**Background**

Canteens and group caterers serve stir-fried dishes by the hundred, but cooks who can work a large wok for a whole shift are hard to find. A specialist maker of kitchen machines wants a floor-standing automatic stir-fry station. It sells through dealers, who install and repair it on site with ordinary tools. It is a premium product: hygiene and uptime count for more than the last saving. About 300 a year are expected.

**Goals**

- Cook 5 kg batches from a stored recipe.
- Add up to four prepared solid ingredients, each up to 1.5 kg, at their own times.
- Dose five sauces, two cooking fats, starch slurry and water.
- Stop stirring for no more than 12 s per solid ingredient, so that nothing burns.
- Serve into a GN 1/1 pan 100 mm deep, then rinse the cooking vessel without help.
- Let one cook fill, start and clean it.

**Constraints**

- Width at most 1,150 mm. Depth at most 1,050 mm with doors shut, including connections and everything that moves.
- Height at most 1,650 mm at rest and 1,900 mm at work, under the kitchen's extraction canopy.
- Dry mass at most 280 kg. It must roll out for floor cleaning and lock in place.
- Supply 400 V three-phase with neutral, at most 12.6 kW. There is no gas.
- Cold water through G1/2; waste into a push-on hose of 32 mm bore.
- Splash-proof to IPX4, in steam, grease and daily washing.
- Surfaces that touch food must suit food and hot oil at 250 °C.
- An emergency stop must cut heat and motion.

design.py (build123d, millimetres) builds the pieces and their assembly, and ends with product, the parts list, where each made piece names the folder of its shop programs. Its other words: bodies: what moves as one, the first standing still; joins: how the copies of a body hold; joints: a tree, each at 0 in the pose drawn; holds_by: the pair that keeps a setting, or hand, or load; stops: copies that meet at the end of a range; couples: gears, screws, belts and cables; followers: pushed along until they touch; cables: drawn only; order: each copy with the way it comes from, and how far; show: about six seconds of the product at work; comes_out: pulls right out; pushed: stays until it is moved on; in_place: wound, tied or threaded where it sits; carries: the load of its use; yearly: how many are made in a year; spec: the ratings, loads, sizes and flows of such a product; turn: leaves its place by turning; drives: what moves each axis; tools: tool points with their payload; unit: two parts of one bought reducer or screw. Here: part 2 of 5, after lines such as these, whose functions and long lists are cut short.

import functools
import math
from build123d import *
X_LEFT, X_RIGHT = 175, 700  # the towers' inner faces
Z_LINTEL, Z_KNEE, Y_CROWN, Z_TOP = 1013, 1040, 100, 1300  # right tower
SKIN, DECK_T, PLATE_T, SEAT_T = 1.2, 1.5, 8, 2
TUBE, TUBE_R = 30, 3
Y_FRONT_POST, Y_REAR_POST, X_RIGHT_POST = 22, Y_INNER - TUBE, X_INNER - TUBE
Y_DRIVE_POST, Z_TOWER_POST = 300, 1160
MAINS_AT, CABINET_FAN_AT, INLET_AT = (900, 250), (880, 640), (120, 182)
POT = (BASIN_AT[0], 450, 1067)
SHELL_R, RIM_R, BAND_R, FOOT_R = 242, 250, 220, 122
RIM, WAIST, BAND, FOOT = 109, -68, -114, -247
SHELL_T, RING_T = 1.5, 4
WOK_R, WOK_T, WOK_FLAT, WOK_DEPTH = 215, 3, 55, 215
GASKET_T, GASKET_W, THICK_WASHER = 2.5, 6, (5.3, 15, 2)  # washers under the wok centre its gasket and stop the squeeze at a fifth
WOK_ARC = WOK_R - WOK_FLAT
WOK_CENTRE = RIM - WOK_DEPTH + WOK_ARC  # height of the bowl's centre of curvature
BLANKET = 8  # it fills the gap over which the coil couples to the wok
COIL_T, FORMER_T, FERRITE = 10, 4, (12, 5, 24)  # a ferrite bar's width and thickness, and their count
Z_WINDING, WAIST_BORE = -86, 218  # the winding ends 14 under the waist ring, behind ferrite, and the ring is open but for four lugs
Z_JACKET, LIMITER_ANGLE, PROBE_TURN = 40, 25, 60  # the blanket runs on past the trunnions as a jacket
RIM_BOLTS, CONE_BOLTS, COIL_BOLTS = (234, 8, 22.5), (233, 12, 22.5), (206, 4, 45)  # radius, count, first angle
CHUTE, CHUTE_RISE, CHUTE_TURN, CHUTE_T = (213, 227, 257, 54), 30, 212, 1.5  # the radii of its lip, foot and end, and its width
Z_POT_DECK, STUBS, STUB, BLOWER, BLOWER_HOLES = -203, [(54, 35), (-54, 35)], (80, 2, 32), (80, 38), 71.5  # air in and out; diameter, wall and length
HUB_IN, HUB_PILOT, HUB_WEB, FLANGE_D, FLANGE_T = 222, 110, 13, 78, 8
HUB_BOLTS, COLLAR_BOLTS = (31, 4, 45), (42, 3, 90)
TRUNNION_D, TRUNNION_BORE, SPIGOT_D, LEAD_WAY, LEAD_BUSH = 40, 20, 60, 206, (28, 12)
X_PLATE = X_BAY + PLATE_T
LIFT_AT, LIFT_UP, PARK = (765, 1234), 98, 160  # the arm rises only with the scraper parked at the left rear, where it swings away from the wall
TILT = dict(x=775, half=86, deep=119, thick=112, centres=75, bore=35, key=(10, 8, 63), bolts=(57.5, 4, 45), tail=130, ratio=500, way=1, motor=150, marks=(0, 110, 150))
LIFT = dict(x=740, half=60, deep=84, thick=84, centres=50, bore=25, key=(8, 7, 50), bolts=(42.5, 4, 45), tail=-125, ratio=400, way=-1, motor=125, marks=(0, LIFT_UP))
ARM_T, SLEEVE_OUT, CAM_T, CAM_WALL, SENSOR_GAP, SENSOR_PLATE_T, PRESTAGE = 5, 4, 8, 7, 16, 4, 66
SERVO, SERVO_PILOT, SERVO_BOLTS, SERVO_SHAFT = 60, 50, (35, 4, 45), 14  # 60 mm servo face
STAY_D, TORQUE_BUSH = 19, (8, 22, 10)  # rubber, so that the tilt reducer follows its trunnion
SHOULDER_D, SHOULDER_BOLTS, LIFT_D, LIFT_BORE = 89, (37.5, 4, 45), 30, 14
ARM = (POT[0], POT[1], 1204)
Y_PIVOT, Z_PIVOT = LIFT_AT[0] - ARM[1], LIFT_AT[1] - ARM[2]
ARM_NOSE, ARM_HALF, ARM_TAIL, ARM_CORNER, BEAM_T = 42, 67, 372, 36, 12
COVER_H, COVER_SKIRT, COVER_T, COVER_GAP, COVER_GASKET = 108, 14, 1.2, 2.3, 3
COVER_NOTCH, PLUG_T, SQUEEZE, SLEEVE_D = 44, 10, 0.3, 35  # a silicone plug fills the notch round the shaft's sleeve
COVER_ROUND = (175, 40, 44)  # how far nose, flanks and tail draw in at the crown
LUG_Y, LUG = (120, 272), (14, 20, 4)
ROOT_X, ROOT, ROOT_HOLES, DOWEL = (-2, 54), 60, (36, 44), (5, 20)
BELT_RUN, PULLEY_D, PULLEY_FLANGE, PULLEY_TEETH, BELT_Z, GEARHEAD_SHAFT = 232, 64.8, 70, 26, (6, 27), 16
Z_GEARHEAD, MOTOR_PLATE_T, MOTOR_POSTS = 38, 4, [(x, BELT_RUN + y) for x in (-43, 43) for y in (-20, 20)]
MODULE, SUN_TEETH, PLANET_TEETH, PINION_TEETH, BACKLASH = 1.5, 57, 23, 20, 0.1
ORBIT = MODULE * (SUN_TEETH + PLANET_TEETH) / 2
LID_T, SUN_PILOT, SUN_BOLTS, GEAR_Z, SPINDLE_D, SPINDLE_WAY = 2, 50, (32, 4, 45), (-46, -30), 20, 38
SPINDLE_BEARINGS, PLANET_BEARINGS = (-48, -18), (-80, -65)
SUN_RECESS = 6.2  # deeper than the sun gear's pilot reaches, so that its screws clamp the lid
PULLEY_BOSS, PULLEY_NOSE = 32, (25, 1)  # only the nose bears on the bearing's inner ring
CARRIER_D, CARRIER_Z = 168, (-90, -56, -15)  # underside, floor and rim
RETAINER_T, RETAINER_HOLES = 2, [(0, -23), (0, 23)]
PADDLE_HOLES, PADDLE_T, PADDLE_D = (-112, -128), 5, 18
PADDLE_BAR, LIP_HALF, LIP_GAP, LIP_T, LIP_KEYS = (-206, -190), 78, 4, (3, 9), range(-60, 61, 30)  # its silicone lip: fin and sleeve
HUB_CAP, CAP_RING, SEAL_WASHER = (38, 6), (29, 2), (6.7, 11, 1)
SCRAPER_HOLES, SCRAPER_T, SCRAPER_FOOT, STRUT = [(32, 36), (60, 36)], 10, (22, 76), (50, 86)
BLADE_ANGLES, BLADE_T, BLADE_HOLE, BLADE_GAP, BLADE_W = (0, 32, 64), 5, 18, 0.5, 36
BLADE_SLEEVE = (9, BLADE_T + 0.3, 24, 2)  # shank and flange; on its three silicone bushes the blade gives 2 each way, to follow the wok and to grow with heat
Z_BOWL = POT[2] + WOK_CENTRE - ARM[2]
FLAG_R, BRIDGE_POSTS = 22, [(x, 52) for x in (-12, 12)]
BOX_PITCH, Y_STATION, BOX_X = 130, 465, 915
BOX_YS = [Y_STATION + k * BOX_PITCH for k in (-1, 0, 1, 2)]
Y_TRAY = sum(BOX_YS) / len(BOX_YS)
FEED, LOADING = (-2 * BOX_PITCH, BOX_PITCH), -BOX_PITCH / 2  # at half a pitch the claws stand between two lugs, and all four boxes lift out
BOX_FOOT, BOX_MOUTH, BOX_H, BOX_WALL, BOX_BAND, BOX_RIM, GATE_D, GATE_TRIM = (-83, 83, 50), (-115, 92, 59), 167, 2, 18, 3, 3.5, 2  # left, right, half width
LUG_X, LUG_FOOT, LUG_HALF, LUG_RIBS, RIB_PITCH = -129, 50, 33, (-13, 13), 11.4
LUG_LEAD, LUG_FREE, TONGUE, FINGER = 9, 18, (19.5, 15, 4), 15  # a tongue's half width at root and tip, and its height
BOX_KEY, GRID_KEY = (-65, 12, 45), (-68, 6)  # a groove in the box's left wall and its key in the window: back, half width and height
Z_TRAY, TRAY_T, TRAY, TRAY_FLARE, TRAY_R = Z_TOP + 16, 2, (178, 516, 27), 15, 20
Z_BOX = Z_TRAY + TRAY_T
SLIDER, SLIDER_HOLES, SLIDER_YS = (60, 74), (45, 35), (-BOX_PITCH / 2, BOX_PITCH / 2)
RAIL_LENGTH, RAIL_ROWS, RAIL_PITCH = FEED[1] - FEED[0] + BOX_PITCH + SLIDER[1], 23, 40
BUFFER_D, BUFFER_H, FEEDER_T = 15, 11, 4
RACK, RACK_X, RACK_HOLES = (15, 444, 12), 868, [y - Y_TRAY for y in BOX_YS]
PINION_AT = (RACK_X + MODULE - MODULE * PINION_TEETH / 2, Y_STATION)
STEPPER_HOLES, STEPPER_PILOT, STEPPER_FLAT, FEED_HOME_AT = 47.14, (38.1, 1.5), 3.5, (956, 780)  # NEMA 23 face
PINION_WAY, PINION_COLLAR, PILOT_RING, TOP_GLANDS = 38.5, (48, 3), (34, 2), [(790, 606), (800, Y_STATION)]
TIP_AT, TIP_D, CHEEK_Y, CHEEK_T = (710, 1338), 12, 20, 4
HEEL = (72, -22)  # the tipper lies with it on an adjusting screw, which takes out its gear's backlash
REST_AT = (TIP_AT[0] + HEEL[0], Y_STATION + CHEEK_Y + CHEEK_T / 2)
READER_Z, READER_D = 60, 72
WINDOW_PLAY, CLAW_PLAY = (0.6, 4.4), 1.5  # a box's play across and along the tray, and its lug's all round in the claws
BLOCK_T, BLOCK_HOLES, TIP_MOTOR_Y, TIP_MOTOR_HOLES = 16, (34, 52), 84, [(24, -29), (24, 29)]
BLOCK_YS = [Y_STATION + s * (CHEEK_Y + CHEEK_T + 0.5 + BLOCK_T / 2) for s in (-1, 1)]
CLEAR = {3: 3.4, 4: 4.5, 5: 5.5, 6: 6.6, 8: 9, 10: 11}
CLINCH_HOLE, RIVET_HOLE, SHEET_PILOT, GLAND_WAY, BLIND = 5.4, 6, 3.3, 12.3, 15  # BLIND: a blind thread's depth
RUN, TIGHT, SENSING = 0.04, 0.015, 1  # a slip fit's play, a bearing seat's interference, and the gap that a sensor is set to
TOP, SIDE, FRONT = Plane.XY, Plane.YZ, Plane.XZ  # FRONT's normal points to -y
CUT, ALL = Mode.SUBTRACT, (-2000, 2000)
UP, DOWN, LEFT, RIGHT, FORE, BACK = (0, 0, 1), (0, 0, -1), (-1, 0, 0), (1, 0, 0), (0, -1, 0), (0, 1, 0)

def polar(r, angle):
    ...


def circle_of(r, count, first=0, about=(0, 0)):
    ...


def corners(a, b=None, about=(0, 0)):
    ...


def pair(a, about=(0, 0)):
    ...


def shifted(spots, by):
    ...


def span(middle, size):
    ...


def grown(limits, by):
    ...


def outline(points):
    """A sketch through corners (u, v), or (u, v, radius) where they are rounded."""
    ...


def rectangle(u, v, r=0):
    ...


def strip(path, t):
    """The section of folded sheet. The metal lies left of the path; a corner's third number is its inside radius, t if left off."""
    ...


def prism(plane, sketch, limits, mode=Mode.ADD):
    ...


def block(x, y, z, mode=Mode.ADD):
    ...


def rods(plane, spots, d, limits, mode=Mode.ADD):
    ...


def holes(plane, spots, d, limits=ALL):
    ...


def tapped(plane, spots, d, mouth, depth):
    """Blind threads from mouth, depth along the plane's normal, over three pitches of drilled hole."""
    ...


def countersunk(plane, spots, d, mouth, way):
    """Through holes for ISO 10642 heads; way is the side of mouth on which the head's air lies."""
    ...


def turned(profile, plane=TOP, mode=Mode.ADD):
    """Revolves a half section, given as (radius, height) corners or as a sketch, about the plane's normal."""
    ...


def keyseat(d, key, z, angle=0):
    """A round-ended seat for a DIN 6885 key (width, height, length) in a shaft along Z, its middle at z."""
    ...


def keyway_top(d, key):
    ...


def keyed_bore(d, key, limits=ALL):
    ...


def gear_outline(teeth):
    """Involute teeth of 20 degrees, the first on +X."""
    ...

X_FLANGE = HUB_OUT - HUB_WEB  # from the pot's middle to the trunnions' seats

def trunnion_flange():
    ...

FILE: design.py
def make_idle_trunnion():
    """Along Z, from its seat in the hub"""
    end = POT[0] - X_FLANGE - 108
    with BuildPart() as trunnion:
        turned(trunnion_flange() + [(TRUNNION_D / 2, end - 1), (TRUNNION_D / 2 - 1, end), (TRUNNION_BORE / 2 + 1, end), (TRUNNION_BORE / 2, end - 1)])
        holes(TOP, circle_of(*HUB_BOLTS), CLEAR[8])
    return trunnion.part


def drive_shaft_end(drive, x0):
    """Where a reducer's seat begins, its key's middle, and the shaft's end, from x0."""
    start = drive["x"] - SLEEVE_OUT - x0
    return start, start + SLEEVE_OUT + drive["thick"] / 2, start + 2 * SLEEVE_OUT + drive["thick"] + CAM_T + 1


def make_drive_trunnion():
    """Along Z, from its seat in the hub"""
    start, key, end = drive_shaft_end(TILT, POT[0] + X_FLANGE)
    r = (TILT["bore"] - RUN) / 2
    with BuildPart() as trunnion:
        turned(trunnion_flange() + [(TRUNNION_D / 2, start - 1), (TRUNNION_D / 2 - 1, start), (r, start), (r, end - 1), (r - 1, end), (TRUNNION_BORE / 2 + 1, end), (TRUNNION_BORE / 2, end - 1)])
        holes(TOP, circle_of(*HUB_BOLTS), CLEAR[8])
        keyseat(TILT["bore"], TILT["key"], key)
    return trunnion.part


WOK_PROFILE = [(0, RIM - WOK_DEPTH), (WOK_R, RIM - WOK_DEPTH, WOK_ARC), (WOK_R, RIM, 4), (RIM_R, RIM)]
CONE_PROFILE = [(0, FOOT), (FOOT_R, FOOT, 8), (BAND_R, BAND, 8), (BAND_R, WAIST - RING_T - SKIN, 3), (SHELL_R, WAIST - RING_T - SKIN)]
# The vents lie only in the front of the floor and the stubs behind them: tilted, the pot sheds spray into the low corner, and it runs out 40 under their mouths
VENT_D, VENT_PITCH = 10, 13
CONE_VENTS = [(s * x, y) for row in range(10) for k in range(8) for s in (-1, 1) for x, y in [(VENT_PITCH * (k + row % 2 / 2) + 8, -25 - 11.5 * row)]
              if math.hypot(x, y) < FOOT_R - 14 and math.dist((x, y), STUBS[0]) > STUB[0] / 2 + 32]


def make_wok():
    with BuildPart() as wok:
        turned(strip(WOK_PROFILE[::-1], WOK_T))
        holes(TOP, circle_of(*RIM_BOLTS), CLEAR[4])
    return wok.part


def make_drip_chute():
    """On the wok's flange, along +X: it runs slow doses and after-drips from the spout into the bowl."""
    lip, foot, end, wide = CHUTE
    ramp = Plane((foot, 0, 0), x_dir=BACK, z_dir=(polar(1, CHUTE_RISE)[0], 0, polar(1, CHUTE_RISE)[1]))
    with BuildPart() as chute:
        prism(FRONT, strip([(lip, 0), (foot, 0), (end, (end - foot) * math.tan(math.radians(CHUTE_RISE)))], CHUTE_T), span(0, wide - 5 * CHUTE_T))
        prism(ramp, strip([(-wide / 2, 10), (-wide / 2, 0), (wide / 2, 0), (wide / 2, 10)], CHUTE_T), (4, (end - foot) / polar(1, CHUTE_RISE)[0]))
    return chute.part


def cone_inside(z):
    """The cone's inner radius at a height."""
    lean = (BAND_R - FOOT_R) / (BAND - FOOT)
    return FOOT_R + lean * (z - FOOT) - SKIN * math.hypot(1, lean)


def make_pot_deck():
    """Seal-welded into the cone: it parts the wet room behind the vents from the coil"""
    with BuildPart() as deck:
        rods(TOP, [(0, 0)], 2 * cone_inside(Z_POT_DECK), (0, SKIN))
        holes(TOP, STUBS, STUB[0] - 2 * STUB[1])
        holes(TOP, corners(BLOWER_HOLES, about=STUBS[0]), CLINCH_HOLE)
    return deck.part


def make_air_stub():
    return make_ring(STUB[0] - 2 * STUB[1], STUB[0], STUB[2])


def make_air_divider():
    """Keeps the warm air that goes out from the air that comes in"""
    half = [(cone_inside(z) - 0.3, z, r) for z, r in ((FOOT + SKIN, 8), (Z_POT_DECK, 0))]
    with BuildPart() as divider:
        prism(SIDE, outline(half + [(-y, z, r) for y, z, r in half[::-1]]), span(0, SKIN))
    return divider.part


def make_pot_cone():
    """Its flange is bedded in silicone"""
    with BuildPart() as cone:
        turned(strip(CONE_PROFILE, SKIN))
        holes(TOP, circle_of(*CONE_BOLTS), CLEAR[4])
        holes(TOP, CONE_VENTS, VENT_D)
    return cone.part


def bowl_band(inner, outer, top):
    """A layer round the wok's bowl, between two distances from its inside, up to a height."""
    turned(strip([(WOK_R + inner, WOK_CENTRE + 1), (WOK_R + inner, RIM - WOK_DEPTH - inner, WOK_ARC + inner), (0, RIM - WOK_DEPTH - inner)], outer - inner))
    block(ALL, ALL, (top, RIM), CUT)


LIMITER = Plane(Pos(-WOK_FLAT, 0, WOK_CENTRE) * Rot(0, LIMITER_ANGLE, 0) * Pos(0, 0, -WOK_ARC - WOK_T - BLANKET - COIL_T))  # on the coil's underside, in the hottest ring
PROBE = Plane(Rot(0, 0, PROBE_TURN) * LIMITER.location)  # in the same ring, between two ferrite bars and clear of what runs in from the chute
COIL_BOX = ((152, 176), (-20, 20), (Z_WINDING - 39, Z_WINDING - 1))


def make_blanket():
    with BuildPart() as blanket:
        bowl_band(WOK_T, WOK_T + BLANKET, Z_JACKET)
        turned([(HUB_IN - 1, 0), (RIM_R, 0), (RIM_R, RIM), (HUB_IN - 1, RIM)], mode=CUT)
        for plane in (PROBE, LIMITER):
            middle = plane.offset(COIL_T + BLANKET / 2).origin
            holes(TOP, [(middle.X, middle.Y)], 24)
    return blanket.part


def make_coil():
    """Litz winding on its former, backed and edged by ferrite bars, with a covered terminal box."""
    under, flange = WOK_T + BLANKET + COIL_T, WAIST - RING_T
    reach = math.degrees(math.acos((WOK_CENTRE - Z_WINDING - 8) / (WOK_ARC + under)))
    mouth = WOK_FLAT + math.sqrt((WOK_ARC + WOK_T + BLANKET) ** 2 - (WOK_CENTRE - flange) ** 2)  # the former's inner radius at its flange
    with BuildPart() as coil:
        bowl_band(WOK_T + BLANKET, under, Z_WINDING)
        bowl_band(WOK_T + BLANKET, WOK_T + BLANKET + FORMER_T, flange)
        turned(rectangle((mouth + 1, COIL_BOLTS[0] + 8), (flange - FORMER_T, flange)))
        with BuildSketch(FRONT, mode=Mode.PRIVATE) as bar:
            with BuildLine():
                CenterArc((WOK_FLAT, WOK_CENTRE), WOK_ARC + under - 1, -89, reach - 1)
                CenterArc((WOK_FLAT, WOK_CENTRE), WOK_ARC + under + FERRITE[1], -89, reach - 1)
                for angle in (-89, reach - 90):
                    Line(*shifted([polar(WOK_ARC + under + r, angle) for r in (-1, FERRITE[1])], (WOK_FLAT, WOK_CENTRE)))
            make_face()
        one = extrude(bar.sketch, FERRITE[0] / 2, both=True, mode=Mode.PRIVATE)
        add([Rot(0, 0, (k + 0.5) * 360 / FERRITE[2]) * one for k in range(FERRITE[2])])
        block(*COIL_BOX)
        for s in (-1, 1):
            block((s * (LEAD_WAY - 9), s * RIM_R), span(0, 44), ALL, CUT)
        holes(TOP, circle_of(*COIL_BOLTS), CLEAR[4])
        for plane in (PROBE, LIMITER):
            holes(plane, [(0, 0)], 12, (-1, COIL_T + 1))
    return coil.part


def make_probe():
    """A sprung thermocouple or thermostat, from the coil's underside up to the wok."""
    with BuildPart() as probe:
        turned([(0, -16), (5, -16), (5, -6), (9, -6), (9, 0), (6, 0), (6, COIL_T + 4), (4, COIL_T + 4), (4, COIL_T + BLANKET), (0, COIL_T + BLANKET)])
    return probe.part


# ================================================================ bearing plates and worm drives
def make_idle_plate():
    with BuildPart() as plate:
        prism(SIDE, rectangle(span(POT[1], 170), span(POT[2], 160), 4), (-PLATE_T, 0))
        holes(SIDE, [POT[1:]], SPIGOT_D + 0.5)
        countersunk(SIDE, circle_of(*COLLAR_BOLTS, POT[1:]), 4, -PLATE_T, -1)
    return plate.part


def make_drive_plate():
    y, z = (Y_DRIVE_POST + TUBE, Y_REAR_POST), (POT[2] - 80, Z_TOP - 12)
    with BuildPart() as plate:
        prism(SIDE, outline([(y[0], z[0], 4), (540, z[0], 20), (700, z[0] + 100, 20), (y[1], z[0] + 100, 4), (y[1], z[1], 4), (680, z[1], 20), (540, 1225, 20), (y[0], 1225, 4)]), (0, PLATE_T))
        prism(SIDE, outline([(545, 1055, 15), (690, 1145, 15), (690, 1235, 15), (545, 1175, 15)]), ALL, CUT)
        holes(SIDE, [POT[1:]], SPIGOT_D + 0.5)
        countersunk(SIDE, circle_of(*COLLAR_BOLTS, POT[1:]), 4, PLATE_T, 1)
        holes(SIDE, [LIFT_AT], SPIGOT_D + 0.5)
        holes(SIDE, circle_of(*SHOULDER_BOLTS, LIFT_AT), CLEAR[6])
    return plate.part


def make_stay(length):
    with BuildPart() as stay:
        turned([(0, 0), (STAY_D / 2 - 1, 0), (STAY_D / 2, 1), (STAY_D / 2, length - 0.5), (STAY_D / 2 - 0.5, length), (0, length)])
        tapped(TOP, [(0, 0)], 8, length, -BLIND)
    return stay.part


def make_long_stay():
    return make_stay(TILT["x"] - (ARM_T + TORQUE_BUSH[2]) / 2 - X_PLATE)


def make_short_stay():
    return make_stay(LIFT["x"] - ARM_T - X_PLATE)


# A drive is drawn with its axis along Z, X up and Y to the front, from the reducer's inner face.
def make_torque_arm(drive, eye):
    r, way, end = drive["bolts"][0], math.copysign(1, drive["tail"]), max(14, eye / 2 + 7)
    side, tail = r / math.sqrt(2) + 13, drive["tail"] + way * end
    with BuildPart() as arm:
        prism(TOP, outline([(-way * side, -side, 12), (way * side, -side, 12), (tail, -end, 12), (tail, end, 12), (way * side, side, 12), (-way * side, side, 12)]), (-ARM_T, 0))
        holes(TOP, [(0, 0)], drive["bore"] + 24)
        holes(TOP, circle_of(*drive["bolts"]), CLEAR[8])
        holes(TOP, [(drive["tail"], 0)], eye)
    return arm.part


def make_tilt_torque_arm():
    return make_torque_arm(TILT, TORQUE_BUSH[1])


def make_lift_torque_arm():
    return make_torque_arm(LIFT, CLEAR[8])


def sensor_r(drive):
    return drive["bore"] / 2 + 14


def make_cam(drive):
    """Holds the reducer on its shaft, and shows its lobe to the sensors."""
    r, lobe = drive["bore"] / 2 + CAM_WALL, sensor_r(drive) + 5
    with BuildPart() as cam:
        rods(TOP, [(0, 0)], 2 * r, (0, CAM_T))
        prism(TOP, rectangle((0, lobe), span(0, 12), 3), (0, CAM_T))
        holes(TOP, [(0, 0)], drive["bore"] + 0.2)
        holes(SIDE, [(0, CAM_T / 2)], 4, (-r - 1, 0))
    return cam.part


def make_tilt_cam():
    return make_cam(TILT)


def make_lift_cam():
    return make_cam(LIFT)


def sensor_spots(drive):
    return [polar(sensor_r(drive), drive["way"] * mark) for mark in drive["marks"]]


def sensor_bolts(drive):
    return circle_of(*drive["bolts"])[::2]


def make_sensor_plate(drive):
    r, wide = drive["bolts"][0] + 12, sensor_r(drive) + 12
    with BuildPart() as plate:
        prism(Plane(Rot(0, 0, 45)), outline([(-r, -12, 10), (-wide / 2, -wide, 10), (wide / 2, -wide, 10), (r, -12, 10), (r, 12, 10), (wide / 2, wide, 10), (-wide / 2, wide, 10), (-r, 12, 10)]), (0, SENSOR_PLATE_T))
        holes(TOP, [(0, 0)], drive["bore"] + 3)
        holes(TOP, sensor_bolts(drive), CLEAR[8])
        holes(TOP, sensor_spots(drive), 8)
    return plate.part


def make_tilt_sensor_plate():
    return make_sensor_plate(TILT)


def make_lift_sensor_plate():
    return make_sensor_plate(LIFT)


def make_sleeve(outer, inner, length):
    with BuildPart() as sleeve:
        turned([(inner / 2, 0), (outer / 2 - 0.3, 0), (outer / 2, 0.3), (outer / 2, length - 0.3), (outer / 2 - 0.3, length), (inner / 2, length)])
    return sleeve.part


def make_sensor_spacer():
    return make_sleeve(15, 8.5, SENSOR_GAP)


def worm_plane(drive):
    """The servo's face: its normal runs out along the worm."""
    return Plane((-drive["centres"], -drive["way"] * (drive["half"] + PRESTAGE), drive["thick"] / 2), x_dir=(drive["way"], 0, 0), z_dir=(0, -drive["way"], 0))


def make_reducer_case(drive):
    half, deep, thick, worm = drive["half"], drive["deep"], drive["thick"], worm_plane(drive)
    with BuildPart() as case:
        prism(TOP, rectangle((-deep, half), span(0, 2 * half), 12), (5, thick - 5))
        rods(TOP, [(0, 0)], 2 * drive["bolts"][0] + 20, (0, thick))
        rods(worm, [(0, 0)], SERVO, (-PRESTAGE - 1, -12))
        prism(worm, rectangle(span(0, SERVO), span(0, SERVO), 4), (-14, 0))
        holes(TOP, [(0, 0)], drive["bore"] + 15.1)
        holes(TOP, [(0, 0)], 2 * drive["centres"] - 21, span(thick / 2, 31))
        holes(worm, [(0, 0)], 22.1, (-PRESTAGE - half - 30.5, 0))
        holes(worm, [(0, 0)], SERVO_PILOT, (-4, 0))
        holes(worm, circle_of(*SERVO_BOLTS), 5, (-12, 0))
        for limits in ((0, 16), (thick - 16, thick)):
            holes(TOP, circle_of(*drive["bolts"]), 8, limits)
    return case.part


def make_reducer_input(drive):
    with BuildPart() as worm:
        rods(worm_plane(drive), [(0, 0)], 22, (-PRESTAGE - drive["half"] - 30, -5))
        holes(worm_plane(drive), [(0, 0)], SERVO_SHAFT, (-32, 0))
    return worm.part


def make_reducer_output(drive):
    with BuildPart() as wheel:
        rods(TOP, [(0, 0)], drive["bore"] + 15, (-SLEEVE_OUT, drive["thick"] + SLEEVE_OUT))
        rods(TOP, [(0, 0)], 2 * drive["centres"] - 23, span(drive["thick"] / 2, 30))
        keyed_bore(drive["bore"], drive["key"])
    return wheel.part


def make_servo(length):
    """From its face back along Z: stator, brake and encoder, with two sockets."""
    with BuildPart() as servo:
        prism(TOP, rectangle(span(0, SERVO), span(0, SERVO), 4), (0, length - 22))
        holes(TOP, circle_of(SERVO_BOLTS[0] + 3, 4, 45), 17, (7, length))
        rods(TOP, [(0, 0)], 54, (length - 23, length))
        rods(TOP, [(0, 0)], SERVO_PILOT, (-3, 0))
        for z in (length - 45, length - 12):
            block(span(0, 18), (20, SERVO / 2 + 10), span(z, 16))
        holes(TOP, circle_of(*SERVO_BOLTS), CLEAR[5])
        holes(TOP, [(0, 0)], SERVO_SHAFT + 0.1, (-3, 10))
        holes(TOP, [(0, 0)], 31, (9.5, 60.5))
    return servo.part


def make_servo_rotor():
    with BuildPart() as rotor:
        turned([(0, -30), (SERVO_SHAFT / 2, -30), (SERVO_SHAFT / 2, 10), (15, 10), (15, 60), (0, 60)])
    return rotor.part


X_SHOULDER = POT[0] + ARM_HALF + 1.5
X_LIFT_BEARINGS = (X_SHOULDER + 10, X_RIGHT - 7)

def make_shoulder():
    """Along Z from its free end, with two 6006 seats."""
    length, r, seat = X_RIGHT - X_SHOULDER, SHOULDER_D / 2, (55 - TIGHT) / 2
    first, second, end = X_LIFT_BEARINGS[0] - X_SHOULDER + 13, X_LIFT_BEARINGS[1] - X_SHOULDER, length + 6
    with BuildPart() as shoulder:
        turned([(28, 0), (r - 3, 0), (r, 3), (r, length), (SPIGOT_D / 2, length), (SPIGOT_D / 2, end - 0.5), (SPIGOT_D / 2 - 0.5, end), (28, end), (seat, end - 0.5),
                (seat, second), (24.5, second), (24.5, first), (seat, first), (seat, 0.5)])
        tapped(TOP, circle_of(*SHOULDER_BOLTS), 6, length, -BLIND)
    return shoulder.part


X_LIFT_SHAFT, ROOT_KEY = ARM[0] + ROOT_X[0], (8, 7, 40)


def make_lift_shaft():
    """Along Z from the arm's end. Only the right bearing's seat is a press fit; the left one slides on, and is bonded."""
    start, key, end = drive_shaft_end(LIFT, X_LIFT_SHAFT)
    collar, r, bore = X_LIFT_BEARINGS[1] + 13 - X_LIFT_SHAFT, (LIFT["bore"] - RUN) / 2, LIFT_BORE / 2
    slip, seat = (LIFT_D - RUN) / 2, X_LIFT_BEARINGS[1] - X_LIFT_SHAFT
    with BuildPart() as shaft:
        turned([(bore + 1, 0), (slip - 1, 0), (slip, 1), (slip, seat - 2), (LIFT_D / 2, seat), (LIFT_D / 2, collar), (17.2, collar), (17.2, start), (r, start), (r, end - 1), (r - 1, end), (bore + 1, end), (bore, end - 1), (bore, 1)])
        keyseat(LIFT_D, ROOT_KEY, (ROOT_X[1] - ROOT_X[0]) / 2)
        keyseat(LIFT["bore"], LIFT["key"], key)
    return shaft.part


def make_seal_sleeve():
    return make_sleeve(SLEEVE_D, LIFT_D, X_LIFT_BEARINGS[0] - ARM[0] - ROOT_X[1])


# ================================================================ the arm, about the spindle on top of its plate
FLANK = math.atan2(ARM_HALF - ARM_NOSE, ARM_TAIL - ARM_CORNER)  # how the arm widens toward its root


def arm_half(y):
    return ARM_NOSE / math.cos(FLANK) + y * math.tan(FLANK)


def arm_plan(nose=0, flank=0, tail=0):
    """The arm's outline from above, drawn in by so much at its nose, flanks and tail."""
    front, back, inset = nose - ARM_NOSE, ARM_TAIL - tail, flank / math.cos(FLANK)
    r = (arm_half(front) - inset) * math.cos(FLANK) / (1 - math.sin(FLANK))
    corner = ARM_CORNER - min(flank, tail) * 0.8
    touch = Vector(r * math.cos(FLANK), front + r - r * math.sin(FLANK))
    centre = Vector(arm_half(back - corner) - inset - corner / math.cos(FLANK), back - corner)
    on_corner = lambda a: centre + Vector(corner * math.cos(a), corner * math.sin(a))
    right = [touch, on_corner(-FLANK), on_corner(math.pi / 4), on_corner(math.pi / 2)]
    left = [Vector(-p.X, p.Y) for p in right]
    return Face(Wire([Edge.make_three_point_arc(left[0], (0, front), right[0]), Edge.make_line(*right[:2]), Edge.make_three_point_arc(*right[1:]), Edge.make_line(right[3], left[3]),
                      Edge.make_three_point_arc(*left[:0:-1]), Edge.make_line(left[1], left[0])]))


@functools.cache
def cover_body(wall=0.0):
    """An upright skirt under a crown: a quarter ellipse at the nose, fuller at the flanks and tail."""
    rise, sections = COVER_H - COVER_SKIRT - wall, []
    for angle in range(0, 91, 9):
        draw = 1 - math.cos(math.radians(angle))
        insets = [wall + (reach - wall) * draw ** power for reach, power in zip(COVER_ROUND, (1, 1.5, 1.3))]
        sections.append(Pos(0, 0, COVER_SKIRT + rise * math.sin(math.radians(min(angle, 87)))) * arm_plan(*insets).outer_wire())
    return Solid.make_loft(sections).fuse(Solid.extrude(Pos(0, 0, -bool(wall)) * arm_plan(wall, wall, wall), (0, 0, COVER_SKIRT + bool(wall))))


def cover_notch(more=0, foot=-1):
    r = COVER_NOTCH / 2 + more
    return [(Y_PIVOT - r, foot), (Y_PIVOT + r, foot), (Y_PIVOT + r, Z_PIVOT + r, r - 0.1), (Y_PIVOT - r, Z_PIVOT + r, r - 0.1)]


def make_arm_cover():
    with BuildPart() as cover:
        add(cover_body())
        add(cover_body(COVER_T), mode=CUT)
        block(ALL, ALL, (-1, COVER_GAP), CUT)
        prism(SIDE, outline(cover_notch()), (0, 100), CUT)
    return cover.part


def lug_places():
    """On the cover's inner wall, with X pointing inward."""
    turn = math.degrees(FLANK)
    return [Pos(s * (arm_half(y) - COVER_T / math.cos(FLANK)), y, COVER_GAP) * Rot(0, 0, 180 - turn if s > 0 else turn) for y in LUG_Y for s in (-1, 1)]


def lug_holes():
    return [tuple((place * Pos(LUG[0] / 2, 0, 0)).position)[:2] for place in lug_places()]


def make_cover_lug():
    with BuildPart() as lug:
        prism(TOP, outline([(0, -LUG[1] / 2), (LUG[0], -LUG[1] / 2, 5), (LUG[0], LUG[1] / 2, 5), (0, LUG[1] / 2)]), (0, LUG[2]))
        holes(TOP, [(LUG[0] / 2, 0)], 4)
    return lug.part


def make_cover_gasket():
    """Under the cover's edge, with a pad under each lug"""
    with BuildPart() as gasket:
        prism(TOP, arm_plan() - arm_plan(GASKET_W, GASKET_W, GASKET_W), (0, COVER_GASKET))
        for place in lug_places():
            prism(Plane(place), rectangle((0, LUG[0]), span(0, LUG[1]), 4), (-COVER_GAP, COVER_GASKET - COVER_GAP))
        holes(TOP, lug_holes(), CLEAR[4])
    return gasket.part


def make_cover_plug():
    """A few tenths larger than the cover's notch, and tighter than the sleeve"""
    with BuildPart() as plug:
        prism(SIDE, outline(cover_notch(SQUEEZE, COVER_GASKET - SQUEEZE)), (-PLUG_T, 0))
        holes(SIDE, [(Y_PIVOT, Z_PIVOT)], SLEEVE_D - 2 * SQUEEZE)
    return plug.part


ROOT_SCREWS = corners(*ROOT_HOLES, (sum(ROOT_X) / 2, Y_PIVOT))
ROOT_DOWELS = [(sum(ROOT_X) / 2, y) for y in span(Y_PIVOT, ROOT_HOLES[1])]


def make_arm_plate():
    with BuildPart() as plate:
        prism(TOP, arm_plan(), (-BEAM_T, 0))
        holes(TOP, [(0, 0)], SPINDLE_WAY)
        holes(TOP, [(0, 0)], SUN_PILOT, (-BEAM_T, SUN_RECESS - BEAM_T))
        countersunk(TOP, circle_of(*SUN_BOLTS), 5, 0, 1)
        holes(TOP, MOTOR_POSTS + BRIDGE_POSTS, 5)
        holes(TOP, ROOT_DOWELS, DOWEL[0])
        holes(TOP, ROOT_SCREWS, CLEAR[6])
        holes(TOP, lug_holes(), CLEAR[4])
    return plate.part


def root_outline():
    return outline([(-ROOT / 2, -ROOT / 2), (ROOT / 2, -ROOT / 2, 16), (ROOT / 2, ROOT / 2, 16), (-ROOT / 2, ROOT / 2)])


def make_root_block():
    """Its bore along Z and its keyway up, on +X"""
    length = ROOT_X[1] - ROOT_X[0]
    with BuildPart() as root:
        prism(TOP, root_outline(), (0, length))
        keyed_bore(LIFT_D, ROOT_KEY)
        tapped(SIDE, corners(*ROOT_HOLES[::-1], (0, length / 2)), 6, -ROOT / 2, BLIND)
        holes(SIDE, pair(ROOT_HOLES[1], (0, length / 2)), DOWEL[0], (-ROOT / 2, DOWEL[1] / 2 + 2 - ROOT / 2))
        holes(SIDE, [(0, length / 2)], 6, (0, ROOT))
    return root.part


def make_motor_plate():
    with BuildPart() as plate:
        prism(TOP, rectangle(span(0, 100), span(0, 64), 8), (-MOTOR_PLATE_T, 0))
        holes(TOP, [(0, 0)], SERVO_PILOT + 0.3)
        countersunk(TOP, circle_of(*SERVO_BOLTS), 5, -MOTOR_PLATE_T, -1)
        for x, y in MOTOR_POSTS:  # slots, to tension the belt
            prism(TOP, rectangle(span(x, CLEAR[5]), span(y - BELT_RUN, 9), CLEAR[5] / 2), ALL, CUT)
    return plate.part


def make_motor_post():
    return make_sleeve(11, CLEAR[5], Z_GEARHEAD - MOTOR_PLATE_T)


def make_sensor_bridge():
    """Holds the park sensor over the spindle's pulley, away from the heat of the head"""
    (x, y), tip = BRIDGE_POSTS[1], FLAG_R - 9
    with BuildPart() as bridge:
        prism(TOP, outline([(-9, tip, 6), (9, tip, 6), (x + 9, y + 7, 6), (-x - 9, y + 7, 6)]), (-MOTOR_PLATE_T, 0))
        holes(TOP, BRIDGE_POSTS, CLEAR[5])
        holes(TOP, [(0, FLAG_R)], 8)
    return bridge.part


def make_head_lid():
    with BuildPart() as lid:
        rods(TOP, [(0, 0)], CARRIER_D + 16, (-LID_T, 0))
        holes(TOP, [(0, 0)], SUN_PILOT + 0.3)
        holes(TOP, circle_of(*SUN_BOLTS), CLEAR[5])
    return lid.part


def sun_blank(stock=0):
    top, face, seat = SPINDLE_BEARINGS[1] + 12, -BEAM_T - LID_T, SPINDLE_BEARINGS[0]
    tip, pilot = MODULE * (SUN_TEETH + 2) / 2, (SUN_PILOT - RUN) / 2
    return [(18, seat - 3), (27, seat - 3), (27, GEAR_Z[0]), (tip, GEAR_Z[0]), (tip, GEAR_Z[1]), (39, GEAR_Z[1]), (39, face), (pilot, face), (pilot, top - 0.5), (pilot - 0.5, top), (21.5, top),
            (21 - stock, top - 0.5 - stock), (21 - stock, seat), (18, seat)]


def cut_teeth(teeth, limits):
    prism(TOP, Face(Wire.make_circle(MODULE * teeth), [gear_outline(teeth).outer_wire()]), limits, CUT)


def make_sun_gear():
    """Stands still under the arm and holds the spindle's two 6004 bearings"""
    with BuildPart() as sun:
        turned(sun_blank())
        cut_teeth(SUN_TEETH, GEAR_Z)
        tapped(TOP, circle_of(*SUN_BOLTS), 5, -BEAM_T - LID_T, -BLIND)
    return sun.part


SPINDLE_KEY, PLANET_KEY, PLANET_D = (6, 6, 22), (5, 5, 16), 15
SPINDLE_ENDS = (CARRIER_Z[0] + 1, BELT_Z[1] + 2)
SPINDLE_KEYS = (sum(CARRIER_Z[:2]) / 2, sum(BELT_Z) / 2 - 3)


def make_spindle():
    (low, high), r, slip, seat = SPINDLE_ENDS, SPINDLE_D / 2, (SPINDLE_D - RUN) / 2, SPINDLE_BEARINGS[1] + 12
    with BuildPart() as spindle:
        turned([(0, low), (slip - 0.5, low), (slip, low + 0.5), (slip, CARRIER_Z[1]), (12.4, CARRIER_Z[1]), (12.4, SPINDLE_BEARINGS[0]), (r, SPINDLE_BEARINGS[0]), (r, seat), (slip, seat + 2),
                (slip, high - 0.5), (slip - 0.5, high), (0, high)])
        for z in SPINDLE_KEYS:
            keyseat(SPINDLE_D, SPINDLE_KEY, z)
        tapped(TOP, [(0, 0)], 6, low, BLIND)
        tapped(TOP, [(0, 0)], 6, high, -BLIND)
    return spindle.part


def make_end_washer():
    return make_sleeve(27, CLEAR[6], 3)


def make_hub_cap():
    """From the carrier's underside: its O-ring closes the spindle's bore and keyway over the food"""
    r, bore, seat, deep = HUB_CAP[0] / 2, CLEAR[6] / 2, CAP_RING[0] / 2 + CAP_RING[1], 0.75 * CAP_RING[1]
    with BuildPart() as cap:
        turned([(seat, 0), (r, 0), (r, HUB_CAP[1] - 1), (r - 1, HUB_CAP[1]), (bore, HUB_CAP[1]), (bore, deep), (seat, deep)])
    return cap.part


def make_spindle_spacer():
    return make_sleeve(24, SPINDLE_D + 0.2, SPINDLE_BEARINGS[1] - SPINDLE_BEARINGS[0] - 12)


def make_spindle_ring():
    return make_sleeve(41.8, 37, SPINDLE_BEARINGS[1] - SPINDLE_BEARINGS[0] - 12)


def make_planet_spacer():
    return make_sleeve(19, PLANET_D + 0.2, PLANET_BEARINGS[1] - PLANET_BEARINGS[0] - 9)


def carrier_blank():
    (low, floor, rim), r, bore = CARRIER_Z, CARRIER_D / 2, SPINDLE_D / 2
    return [(bore, low), (r - 4, low), (r, low + 4), (r, rim), (r - 4, rim), (r - 4, floor), (bore + 0.5, floor), (bore, floor - 0.5)]


PLANET_SEATS = ((20, CARRIER_Z[0]), (28, PLANET_BEARINGS[0] - 8), (32 - TIGHT, PLANET_BEARINGS[0]))  # diameter and floor: way out, seal, bearings


def make_carrier():
    """The head's turning cup, with the planet's two 6002 seats and its lip seal"""
    with BuildPart() as carrier:
        turned(carrier_blank())
        block((0, keyway_top(SPINDLE_D, SPINDLE_KEY)), span(0, SPINDLE_KEY[0]), ALL, CUT)
        for d, z in PLANET_SEATS:
            holes(TOP, [(-ORBIT, 0)], d, (z, CARRIER_Z[1]))
        tapped(TOP, SCRAPER_HOLES, 8, CARRIER_Z[0], BLIND + 2)
        tapped(TOP, shifted(RETAINER_HOLES, (-ORBIT, 0)), 4, CARRIER_Z[1], -BLIND)
    return carrier.part


def make_bearing_retainer():
    """Keeps the planet's bearings down when heat frees their seat"""
    half = [(6, -29, 5), (18, -11, 10), (18, 11, 10), (6, 29, 5)]
    with BuildPart() as retainer:
        prism(TOP, outline(half + [(-x, -y, r) for x, y, r in half]), (0, RETAINER_T))
        holes(TOP, [(0, 0)], 29)
        holes(TOP, RETAINER_HOLES, CLEAR[4])
    return retainer.part


def make_head_seal():
    """A V-ring from the lid's underside: drawn as fitted, a few tenths into carrier and lid"""
    r, bore, lip = CARRIER_D / 2, CARRIER_D / 2 - 0.4, 0.6
    return make_round([(bore, -8), (r + 4, -8), (r + 4, -4.5), (r + 2, -4), (r + 6.5, lip - 0.6), (r + 6, lip), (r + 5.2, lip), (r, -3.8), (bore, -3.8)])


def planet_blank(stock=0):
    tip, bore = MODULE * (PLANET_TEETH + 2) / 2, PLANET_D / 2 - stock
    return [(bore, CARRIER_Z[1]), (10, CARRIER_Z[1]), (10, CARRIER_Z[1] + 1), (13, CARRIER_Z[1] + 1), (13, GEAR_Z[0]), (tip, GEAR_Z[0]), (tip, GEAR_Z[1]), (bore, GEAR_Z[1])]


def make_planet_gear():
    with BuildPart() as planet:
        turned(planet_blank())
        cut_teeth(PLANET_TEETH, GEAR_Z)
        block((0, keyway_top(PLANET_D, PLANET_KEY)), span(0, PLANET_KEY[0]), (CARRIER_Z[1], GEAR_Z[1]), CUT)
    return planet.part


PADDLE_END, PADDLE_TOP = PADDLE_HOLES[1] - 8, PADDLE_HOLES[0] + 9
Z_PLANET_KEY = (CARRIER_Z[1] + GEAR_Z[1]) / 2


def make_paddle_shaft():
    top, r, slip, neck = GEAR_Z[1] - 1, PLANET_D / 2, (PLANET_D - RUN) / 2, PADDLE_D / 2
    with BuildPart() as shaft:
        turned([(0, PADDLE_END), (neck - 1, PADDLE_END), (neck, PADDLE_END + 1), (neck, PLANET_BEARINGS[0]), (r, PLANET_BEARINGS[0]), (r, CARRIER_Z[1]), (slip, CARRIER_Z[1] + 2), (slip, top - 0.5), (slip - 0.5, top), (0, top)])
        keyseat(PLANET_D, PLANET_KEY, Z_PLANET_KEY)
        tapped(TOP, [(0, 0)], 6, GEAR_Z[1] - 1, -BLIND)
        block((PADDLE_T / 2, 10), span(0, 20), (PADDLE_END, PADDLE_TOP), CUT)
        holes(SIDE, [(0, z) for z in PADDLE_HOLES], 5)
    return shaft.part


def paddle_outline():
    half = [(18, PADDLE_TOP - 0.5, 3), (18, -146, 8), (104, -158, 10), (104, -186, 10), (82, PADDLE_BAR[0], 10)]
    return outline(half + [(-y, z, r) for y, z, r in half[::-1]])


def make_paddle():
    """An open blade that turns the food over inside the scraper"""
    with BuildPart() as paddle:
        prism(SIDE, paddle_outline(), (0, PADDLE_T))
        for s in (-1, 1):
            prism(SIDE, outline([(s * y, z, 5) for y, z in ((12, -159), (92, -169), (92, -181), (81, PADDLE_BAR[1]), (12, PADDLE_BAR[1]))]), ALL, CUT)
        holes(SIDE, [(0, z) for z in PADDLE_HOLES], CLEAR[5])
        holes(SIDE, [(y, sum(PADDLE_BAR) / 2) for y in LIP_KEYS], 6)
    return paddle.part


def lip_outline():
    """Its lower edge follows the bowl, as the paddle stands when it points outward."""
    centre, r = WOK_FLAT - ORBIT, WOK_ARC - LIP_GAP
    under = lambda y: Vector(y, Z_BOWL - math.sqrt(r ** 2 - (abs(y) - centre) ** 2))
    tops = [Vector(y, PADDLE_BAR[0] - 1) for y in (LIP_HALF, -LIP_HALF)]
    arcs = [Edge.make_three_point_arc(*(under(s * y) for y in (0, LIP_HALF / 2, LIP_HALF))) for s in (-1, 1)]
    return Face(Wire.combine(arcs + [Edge.make_line(*line) for line in ((under(LIP_HALF), tops[0]), tops, (tops[1], under(-LIP_HALF)))])[0])


def make_paddle_lip():
    """Moulded over the paddle's lower bar: it sweeps the wok's floor, and gives way to a bone"""
    with BuildPart() as lip:
        prism(SIDE, rectangle(span(0, 2 * LIP_HALF), (PADDLE_BAR[0] - 3, PADDLE_BAR[1] - 2)), span(PADDLE_T / 2, LIP_T[1]))
        prism(SIDE, lip_outline(), span(PADDLE_T / 2, LIP_T[0]))
        add(make_paddle(), mode=CUT)
    return lip.part


def wall_band(gap, width, start, toe=0):
    """A band in the XZ plane that follows the wok's bowl at a gap, from start on its flat up to near its top; a toe is its height at start."""
    on = lambda offset, a: Vector(WOK_FLAT + polar(WOK_ARC - offset, a)[1], Z_BOWL - polar(WOK_ARC - offset, a)[0])
    arcs = [[on(offset, a) for a in (0, 39, 78)] for offset in (gap, gap + width)]
    feet = [Vector(start, arcs[0][0].Y), Vector(start, arcs[0][0].Y + (toe or width))]
    bend = [Vector(WOK_FLAT - 12, arcs[1][0].Y)] * bool(toe)
    way = [arcs[1][0], *bend, feet[1], feet[0], arcs[0][0]]
    return Face(Wire.combine([Edge.make_three_point_arc(*arc) for arc in arcs] + [Edge.make_line(*line) for line in [(arcs[0][2], arcs[1][2]), *zip(way, way[1:])]])[0])


BLADE_SCREWS = [(WOK_FLAT + polar(WOK_ARC - 21, a)[1], Z_BOWL - polar(WOK_ARC - 21, a)[0]) for a in BLADE_ANGLES]


def make_scraper():
    """A closed frame: its strut takes a jam on the wok's floor straight up to the foot"""
    top = CARRIER_Z[0]
    with BuildPart() as scraper:
        prism(FRONT, wall_band(10, 22, 38), (0, SCRAPER_T))
        prism(FRONT, outline([(SCRAPER_FOOT[0], top - 26), (SCRAPER_FOOT[0], top - 53, 10), (174, top - 54), (190, top - 29), (SCRAPER_FOOT[1], top - 29), (SCRAPER_FOOT[1], top - 26)]), (0, SCRAPER_T))
        prism(FRONT, rectangle(STRUT, (Z_BOWL - WOK_ARC + 24, top - 40)), (0, SCRAPER_T))
        prism(SIDE, strip([(48, top), (-SCRAPER_T, top, 15), (-SCRAPER_T, top - 31)], SCRAPER_T), SCRAPER_FOOT)
        holes(FRONT, BLADE_SCREWS, 5)
        holes(TOP, SCRAPER_HOLES, CLEAR[8], (top - SCRAPER_T, top))
    return scraper.part


def blade_outline():
    return wall_band(BLADE_GAP, BLADE_W, 0, 10)


def make_blade():
    """It leads the scraper, and its toe passes under the paddle's lip"""
    with BuildPart() as blade:
        prism(FRONT, blade_outline(), (-BLADE_T, 0))
        holes(FRONT, BLADE_SCREWS, BLADE_HOLE)
    return blade.part


def make_blade_sleeve():
    """Takes the screw's clamping force, steel on steel"""
    (d, length, flange, t), bore = BLADE_SLEEVE, CLEAR[5] / 2
    with BuildPart() as sleeve:
        turned([(bore, 0), (d / 2, 0), (d / 2, length), (flange / 2, length), (flange / 2, length + t - 0.3), (flange / 2 - 0.3, length + t), (bore, length + t)])
    return sleeve.part


def make_blade_bush():
    """Tight on its sleeve and in the blade, so that no food lodges between them"""
    return make_ring(BLADE_SLEEVE[0] - SQUEEZE, BLADE_HOLE + SQUEEZE, BLADE_T)


FLAG_AT, Z_PULLEY = polar(FLAG_R, 90 - PARK), BELT_Z[1] + 3


def make_pulley(bore, key, boss):
    """8M, flanged: with a boss and a thread for the park flag, or with a set screw onto its key."""
    low, high = grown(BELT_Z, 1)
    with BuildPart() as pulley:
        rods(TOP, [(0, 0)], PULLEY_D, (low, high))
        holes(TOP, circle_of(PULLEY_D / 2 - 0.8, PULLEY_TEETH), 5)
        for limits in ((low - 2, low), (high, Z_PULLEY)):
            rods(TOP, [(0, 0)], PULLEY_FLANGE, limits)
        if boss:
            seat = SPINDLE_BEARINGS[1] + 12
            rods(TOP, [(0, 0)], PULLEY_NOSE[0], (seat, low))
            rods(TOP, [(0, 0)], PULLEY_BOSS, (seat + PULLEY_NOSE[1], low))
            holes(TOP, [FLAG_AT], 5, (Z_PULLEY - 12, Z_PULLEY))
        else:
            holes(SIDE, [(0, sum(BELT_Z) / 2)], 4, (0, PULLEY_D))
        keyed_bore(bore, key)
    return pulley.part


def make_belt():
    with BuildPart() as belt:
        for d, mode in ((PULLEY_D + 4.4, Mode.ADD), (PULLEY_D, CUT)):
            prism(TOP, rectangle(span(0, d), grown((0, BELT_RUN), d / 2), d / 2), BELT_Z, mode)
    return belt.part


def make_stir_motor():
    """Brushless motor on a right-angle planetary gearhead, from the gearhead's face."""
    with BuildPart() as motor:
        prism(TOP, rectangle(span(0, SERVO), span(0, SERVO), 4), (0, SERVO))
        rods(FRONT, [(0, SERVO / 2)], 56, (0, 78))
        rods(FRONT, [(0, SERVO / 2)], 59, (78, 168))
        rods(TOP, [(0, 0)], SERVO_PILOT, (-3, 0))
        holes(TOP, circle_of(*SERVO_BOLTS), 5, (0, 12))
        holes(TOP, [(0, 0)], GEARHEAD_SHAFT + 0.1, (-3, 10))
        holes(TOP, [(0, 0)], 31, (9.5, 25.5))
    return motor.part


def make_stir_output():
    with BuildPart() as shaft:
        turned([(0, -34), (GEARHEAD_SHAFT / 2, -34), (GEARHEAD_SHAFT / 2, 10), (15, 10), (15, 25), (0, 25)])
        block((0, keyway_top(GEARHEAD_SHAFT, PLANET_KEY) - 0.3), span(0, PLANET_KEY[0]), (-32, -10))
    return shaft.part


# ================================================================ the feeder
Y_RAIL = Y_TRAY + sum(FEED) / 2
RAIL_HOLES = [hole for k in range(-7, 8) for hole in pair(RAIL_ROWS, (0, k * RAIL_PITCH))]
RAIL_SCREWS = [hole for k in (-7, -3, 2, 7) for hole in pair(RAIL_ROWS, (BOX_X, Y_RAIL + k * RAIL_PITCH))]
BUFFERS = [(BOX_X, Y_RAIL + s * (RAIL_LENGTH + BUFFER_D) / 2) for s in (-1, 1)]
BLOCK_SCREWS = [(TIP_AT[0] + x, y) for y in BLOCK_YS for x in BLOCK_HOLES]
TIPPER_SCREWS = BLOCK_SCREWS + shifted(TIP_MOTOR_HOLES, (TIP_AT[0], Y_STATION + TIP_MOTOR_Y))
FEEDER_SCREWS = RAIL_SCREWS + BUFFERS + TIPPER_SCREWS
RACK_SCREWS = [(RACK_X + RACK[0] - 5.5 - BOX_X, y) for y in RACK_HOLES]
TRAY_SCREWS = [spot for y in SLIDER_YS for spot in corners(*SLIDER_HOLES, (0, y))]
VALVE_SCREWS = pair(64, (INLET_AT[0], 790 - 45))


def make_feeder_plate():
    """Stiffens the tower's top and carries the feeder's threads"""
    with BuildPart() as plate:
        prism(TOP, outline([(885, 146, 6), (945, 146, 6), (945, 740, 6), (972, 760, 6), (972, 796, 6), (885, 796, 6), (885, 520, 6), (806, 520, 6), (806, 622, 6), (770, 622, 6), (718, 592, 6), (718, 410, 6), (885, 410, 6)]), (-FEEDER_T, 0))
        holes(TOP, FEEDER_SCREWS, 4)
        holes(TOP, corners(STEPPER_HOLES, about=PINION_AT), CLEAR[4])
        holes(TOP, [PINION_AT], PINION_WAY)
        holes(TOP, TOP_GLANDS, 12)
        holes(TOP, [REST_AT], 6)
        holes(TOP, [FEED_HOME_AT], 8)
    return plate.part


def tray_plan(z, wall=0):
    """The tray's outline at a height, so far inside its outer face."""
    out = z * math.tan(math.radians(TRAY_FLARE)) - wall / math.cos(math.radians(TRAY_FLARE))
    return rectangle(span(0, TRAY[0] + 2 * out), span(0, TRAY[1] + 2 * out), TRAY_R + out)


def tray_body(wall=0, top=TRAY[2]):
    with BuildPart() as body:
        extrude(Pos(0, 0, wall) * tray_plan(wall, wall), top - wall, dir=UP, taper=-TRAY_FLARE)
        fillet(body.edges().group_by(Axis.Z)[0], 3 * TRAY_T - wall)
    return body.part


def make_tray():
    with BuildPart() as tray:
        add(tray_body())
        add(tray_body(TRAY_T), mode=CUT)
        holes(TOP, TRAY_SCREWS + RACK_SCREWS, CLEAR[4])
    return tray.part


def box_section(z, out=0):
    """The box's outside at a height, as left, right and half width."""
    return [a + (b - a) * z / BOX_H + way * out for a, b, way in zip(BOX_FOOT, BOX_MOUTH, (-1, 1, 1))]


def make_tray_grid():
    """Four windows that set the boxes' pitch, and a grip in front. A box that is turned round stands on the window's key."""
    front = -TRAY[1] / 2 - TRAY[2] * math.tan(math.radians(TRAY_FLARE))
    left, right, side = box_section(TRAY[2] + TRAY_T)
    rib = 1.8  # how far the ribs stand out at this height
    with BuildPart() as grid:
        prism(TOP, tray_plan(TRAY[2]), (0, TRAY_T))
        prism(SIDE, strip([(front + 4, TRAY_T), (front - 18, TRAY_T), (front - 18, -12)], TRAY_T), span(0, 136))
        for y in BOX_YS:
            window = rectangle(grown((left, right + rib), WINDOW_PLAY[0]), span(y - Y_TRAY, 2 * (side + rib + WINDOW_PLAY[1])), 6)
            prism(TOP, window - rectangle((left - 10, GRID_KEY[0]), span(y - Y_TRAY, 2 * GRID_KEY[1]), 3), ALL, CUT)
    return grid.part


def box_wall(low, high, out, mode=Mode.ADD):
    loft([Pos(0, 0, z) * rectangle((s := box_section(z, out))[:2], span(0, 2 * s[2]), 12 + out) for z in (low, high)], ruled=True, mode=mode)


def tapering(low, high):
    """A rib between two rectangles, each as x limits, y limits and height."""
    return Solid.make_loft([Pos(0, 0, z) * Wire.make_polygon([(x[0], y[0]), (x[1], y[0]), (x[1], y[1]), (x[0], y[1])]) for x, y, z in (low, high)], ruled=True)


def box_room(mode):
    step = BOX_H - BOX_BAND + BOX_WALL
    box_wall(BOX_WALL + BOX_RIM, step, -BOX_WALL, mode)
    box_wall(step, BOX_H, 3 - BOX_WALL, mode)


def lug_rib_top(y, faces):
    """Carries a lug's rib on to the rim, as far out as faces at its foot and top; the claw's finger passes beside it."""
    return tapering(*(((x, box_section(z, 2)[0]), span(y, wide), z) for x, z, wide in zip(faces, (BOX_H - LUG_FREE, BOX_H), (3.2, 3.45))))


def key_groove(wall=0):
    """The groove in the left wall, or with a wall's thickness what stands round it inside."""
    back, half, high = (size + wall for size in BOX_KEY)
    left = lambda z: box_section(z, -1)[0] if wall else LUG_X + 10
    return tapering(((left(0), back), span(0, 2 * half), 0), ((left(high), back - 1), span(0, 2 * half - 2), high))


def lug_thickness(z):
    """With draft both ways from the box's rim."""
    return 4 - 2.2 * abs(z - BOX_H) / (BOX_H - LUG_FOOT)


def lug_plate():
    """Its ends are wedges, which lead it into the claws."""
    def section(z, half):
        edge = [(t / 2, y) for t, y in ((lug_thickness(z) * 0.35, -half), (lug_thickness(z), LUG_LEAD - half), (lug_thickness(z), half - LUG_LEAD), (lug_thickness(z) * 0.35, half))]
        return Pos(LUG_X + 2, 0, z) * Wire.make_polygon(edge + [(-x, y) for x, y in edge[::-1]])

    return Solid.make_loft([section(LUG_FOOT, LUG_HALF - 1.5), section(BOX_H, LUG_HALF)], ruled=True)


def make_box():
    """A ribbed ingredient box on a foot rim. The upright lug on its left slides into the tipper's claws; as they lift it, its weight seats
    the lower tongue between them, and past level the upper one, so that it can't slip out sideways."""
    step = BOX_H - BOX_BAND
    with BuildPart() as box:
        box_wall(0, step, 0)
        box_wall(step, BOX_H, 3)
        (_, r0, h0), (_, r1, h1) = box_section(4), box_section(step)
        add([tapering((span(RIB_PITCH * k, 1.4), (s * (h0 - 1), s * (h0 + 1.5)), 4), (span(RIB_PITCH * k, 4), (s * (h1 - 1), s * (h1 + 2.8)), step)) for k in range(-6, 7) for s in (-1, 1)]
            + [tapering(((r0 - 1, r0 + 1.5), span(RIB_PITCH * k, 1.4), 4), ((r1 - 1, r1 + 2.8), span(RIB_PITCH * k, 4), step)) for k in range(-3, 4)])
        for y in LUG_RIBS:
            add(tapering(*(((LUG_X + 2, box_section(z)[0] + 1), span(y, wide), z) for z, wide in ((LUG_FOOT + LUG_FREE, 1.4), (BOX_H - LUG_FREE, 3.2)))))
            add(lug_rib_top(y, (box_section(BOX_H, 3.4)[0], box_section(BOX_H, 3)[0])))
        add(lug_plate())
        for root, way in ((LUG_FOOT, -1), (BOX_H, 1)):
            add(tapering(*((span(LUG_X + 2, lug_thickness(z)), span(0, 2 * half), z) for z, half in ((root, TONGUE[0]), (root + way * TONGUE[2], TONGUE[1])))))
        box_room(CUT)
        loft([Pos(0, 0, z) * rectangle((s := box_section(0, -inset))[:2], span(0, 2 * s[2]), 12 - inset) for z, inset in ((0, BOX_WALL), (BOX_RIM, BOX_WALL + 0.2))], ruled=True, mode=CUT)
        add(key_groove(BOX_WALL))
        add(key_groove(), mode=CUT)
        turned([(0, GATE_TRIM), (GATE_D / 2, GATE_TRIM - 1), (GATE_D / 2 + 0.1, BOX_RIM), (0, BOX_RIM)])  # the sprue's stub, drilled back behind the foot
    return box.part


RACK_PITCH = math.pi * MODULE

def make_rack():
    """Along Y with its teeth toward -X, from their tips."""
    lean, centre = math.tan(math.radians(20)), PINION_AT[1] - Y_TRAY
    gap = lambda x: RACK_PITCH / 4 + BACKLASH / 2 + (MODULE - x) * lean
    with BuildPart() as rack:
        block((0, RACK[0]), span(0, RACK[1]), (-RACK[2], 0))
        spots = [y for k in range(-60, 70) if abs(y := centre + k * RACK_PITCH) < RACK[1] / 2 + 2]
        extrude([outline([(x, y + s * gap(x)) for x, s in ((-0.2, -1), (2.25 * MODULE, -1), (2.25 * MODULE, 1), (-0.2, 1))]) for y in spots], RACK[2], dir=DOWN, mode=CUT)
        holes(TOP, [(x + BOX_X - RACK_X, y) for x, y in RACK_SCREWS], 4)
    return rack.part


PINION_Z, PINION_HUB = (-2.4, 4, 14.5), (4, 10)  # hub, teeth and top, from the tower's top; the hub's radii


def pinion_blank():
    tip = MODULE * (PINION_TEETH + 2) / 2
    bore, hub = PINION_HUB
    return [(bore, PINION_Z[0]), (hub, PINION_Z[0]), (hub, PINION_Z[1]), (tip, PINION_Z[1]), (tip, PINION_Z[2]), (bore, PINION_Z[2])]


def make_pinion():
    with BuildPart() as pinion:
        turned(pinion_blank())
        cut_teeth(PINION_TEETH, PINION_Z[1:])
        holes(SIDE, [(0, sum(PINION_Z[:2]) / 2)], 3, (0, 12))
    return pinion.part


def make_pinion_collar():
    """From the tower's top, to which it is seal-welded: a kerb round the pinion, which presses an O-ring onto the stepper's pilot"""
    (d, high), bore, r = PINION_COLLAR, PILOT_RING[0] / 2, PINION_WAY / 2 - 0.1
    end = STEPPER_PILOT[1] + 0.75 * PILOT_RING[1] - SKIN - FEEDER_T
    with BuildPart() as collar:
        turned([(bore, end), (r, end), (r, 0), (d / 2, 0), (d / 2, high - 0.5), (d / 2 - 0.5, high), (bore, high)])
    return collar.part


def make_buffer():
    return make_sleeve(BUFFER_D, CLEAR[4], BUFFER_H)


# The tipper is drawn about its shaft, which lies along Y.
def make_claw():
    x, low, high = BOX_X + LUG_X - TIP_AT[0], Z_BOX + LUG_FOOT - TIP_AT[1], Z_BOX + BOX_H - TIP_AT[1]
    (a, b), (c, d), (floor, roof) = grown((x + 0.5, x + 3.5), CLAW_PLAY), grown((x, x + 4), CLAW_PLAY), grown((low, high), TONGUE[2] + CLAW_PLAY)
    heel = [(HEEL[0] - 6, HEEL[1], 1), (HEEL[0] + 6, HEEL[1], 1), (HEEL[0] + 6, floor - 22, 6), (x + 11, floor - 10, 3)]
    lower = [(x + 11, low + FINGER, 1), (b, low + FINGER, 1), (b, floor), (a, floor), (a, low + FINGER, 1), (x - 7, low + FINGER, 1), (x - 14, low - 8, 3), (12, low - 12, 3)]
    upper = [(12, high - 22, 3), (x - 8, high - 18, 2), (c, high - FINGER, 1), (c, roof), (d, roof), (d, high - FINGER, 1), (x + 9.5, high - FINGER, 1), (x + 9.5, roof + 6.5, 3), (x - 8, roof + 6.5, 3),
             (24, high - 10, 3), (14, high + 8, 2), (6, high + 8, 2), (10, high - 12, 2), (-12, high - 24, 3)]
    with BuildPart() as claw:
        prism(FRONT, outline([(-12, -12, 11), (14, -12, 10), (HEEL[0] - 14, -2, 6)] + heel + lower + upper), span(0, CHEEK_T))
        holes(FRONT, [(0, 0)], TIP_D + 0.2)
    return claw.part


def make_tipper_web():
    with BuildPart() as web:
        prism(SIDE, rectangle(span(0, 2 * CHEEK_Y), (22, 120), 1), (12 - CHEEK_T, 12))
        holes(SIDE, pair(28, (0, READER_Z)), CLEAR[4])
    return web.part


TIP_SHAFT = (-CHEEK_Y - CHEEK_T - BLOCK_T - 2, TIP_MOTOR_Y + 20)
TIP_FLAT = (TIP_D / 2 - 1.5, TIP_MOTOR_Y - 24)  # its distance from the axis, and where it starts


def make_tipper_shaft():
    """Along Z"""
    with BuildPart() as shaft:
        rods(TOP, [(0, 0)], TIP_D - RUN, TIP_SHAFT)
        block((TIP_FLAT[0], TIP_D), span(0, TIP_D), (TIP_FLAT[1], TIP_SHAFT[1]), CUT)
    return shaft.part


BLOCK_FOOT, BLOCK_BORE = span(Z_TOP + 6 - TIP_AT[1], 12), TIP_D + 0.1


def block_outline():
    low, high = BLOCK_FOOT
    return outline([(-10, low), (60, low), (60, high, 2), (14, high, 6), (14, 13, 12), (-13, 13, 12), (-13, -14, 6)])


def make_bearing_block():
    with BuildPart() as bearing:
        prism(FRONT, block_outline(), span(0, BLOCK_T))
        holes(FRONT, [(0, 0)], BLOCK_BORE)
        holes(TOP, [(x, 0) for x in BLOCK_HOLES], CLEAR[4])
    return bearing.part


# ================================================================ bought parts
HEADS = {"ISO4762": {3: (5.5, 3), 4: (7, 4), 5: (8.5, 5), 6: (10, 6), 8: (13, 8), 10: (16, 10)}, "ISO7380": {3: (5.7, 1.65), 4: (7.6, 2.2), 5: (9.5, 2.75), 6: (10.5, 3.3)}, "ISO4017": {6: (10, 4)}}


@functools.cache
def make_screw(name):
    kind, size = name.split()
    d, length = (float(v) for v in size.lstrip("M").split("x"))
    r, tip = d / 2, [(0, -length), (d / 2 - 0.4, -length), (d / 2, 0.4 - length)]
    across, high = HEADS.get(kind, {}).get(d, (1.95 * d, 0.73 * d))
    head = {"ISO4762": [(r, 0), (across / 2, 0), (across / 2, 0.9 * high), (0.45 * across, high), (0, high)], "ISO10642": [(r, -0.62 * d), (1.12 * d, 0), (0, 0)], "ISO4026": [(r, 0), (0, 0)]}.get(
        kind, [(r, 0), (across / 2, 0), (across / 2, 0.15 * high), (0.42 * across, 0.55 * high), (0.2 * across, high), (0, high)])
    with BuildPart() as screw:
        if kind == "ISO4017":
            turned(tip + [(r, 0), (0, 0)])
            prism(TOP, outline(circle_of(across / math.sqrt(3), 6)), (0, high))
        else:
            turned(tip + head)
            prism(TOP, outline(circle_of(d * (0.43 if kind == "ISO4762" else 0.29), 6)), (head[-1][1] - 0.35 * d, d + 1), CUT)
    return screw.part
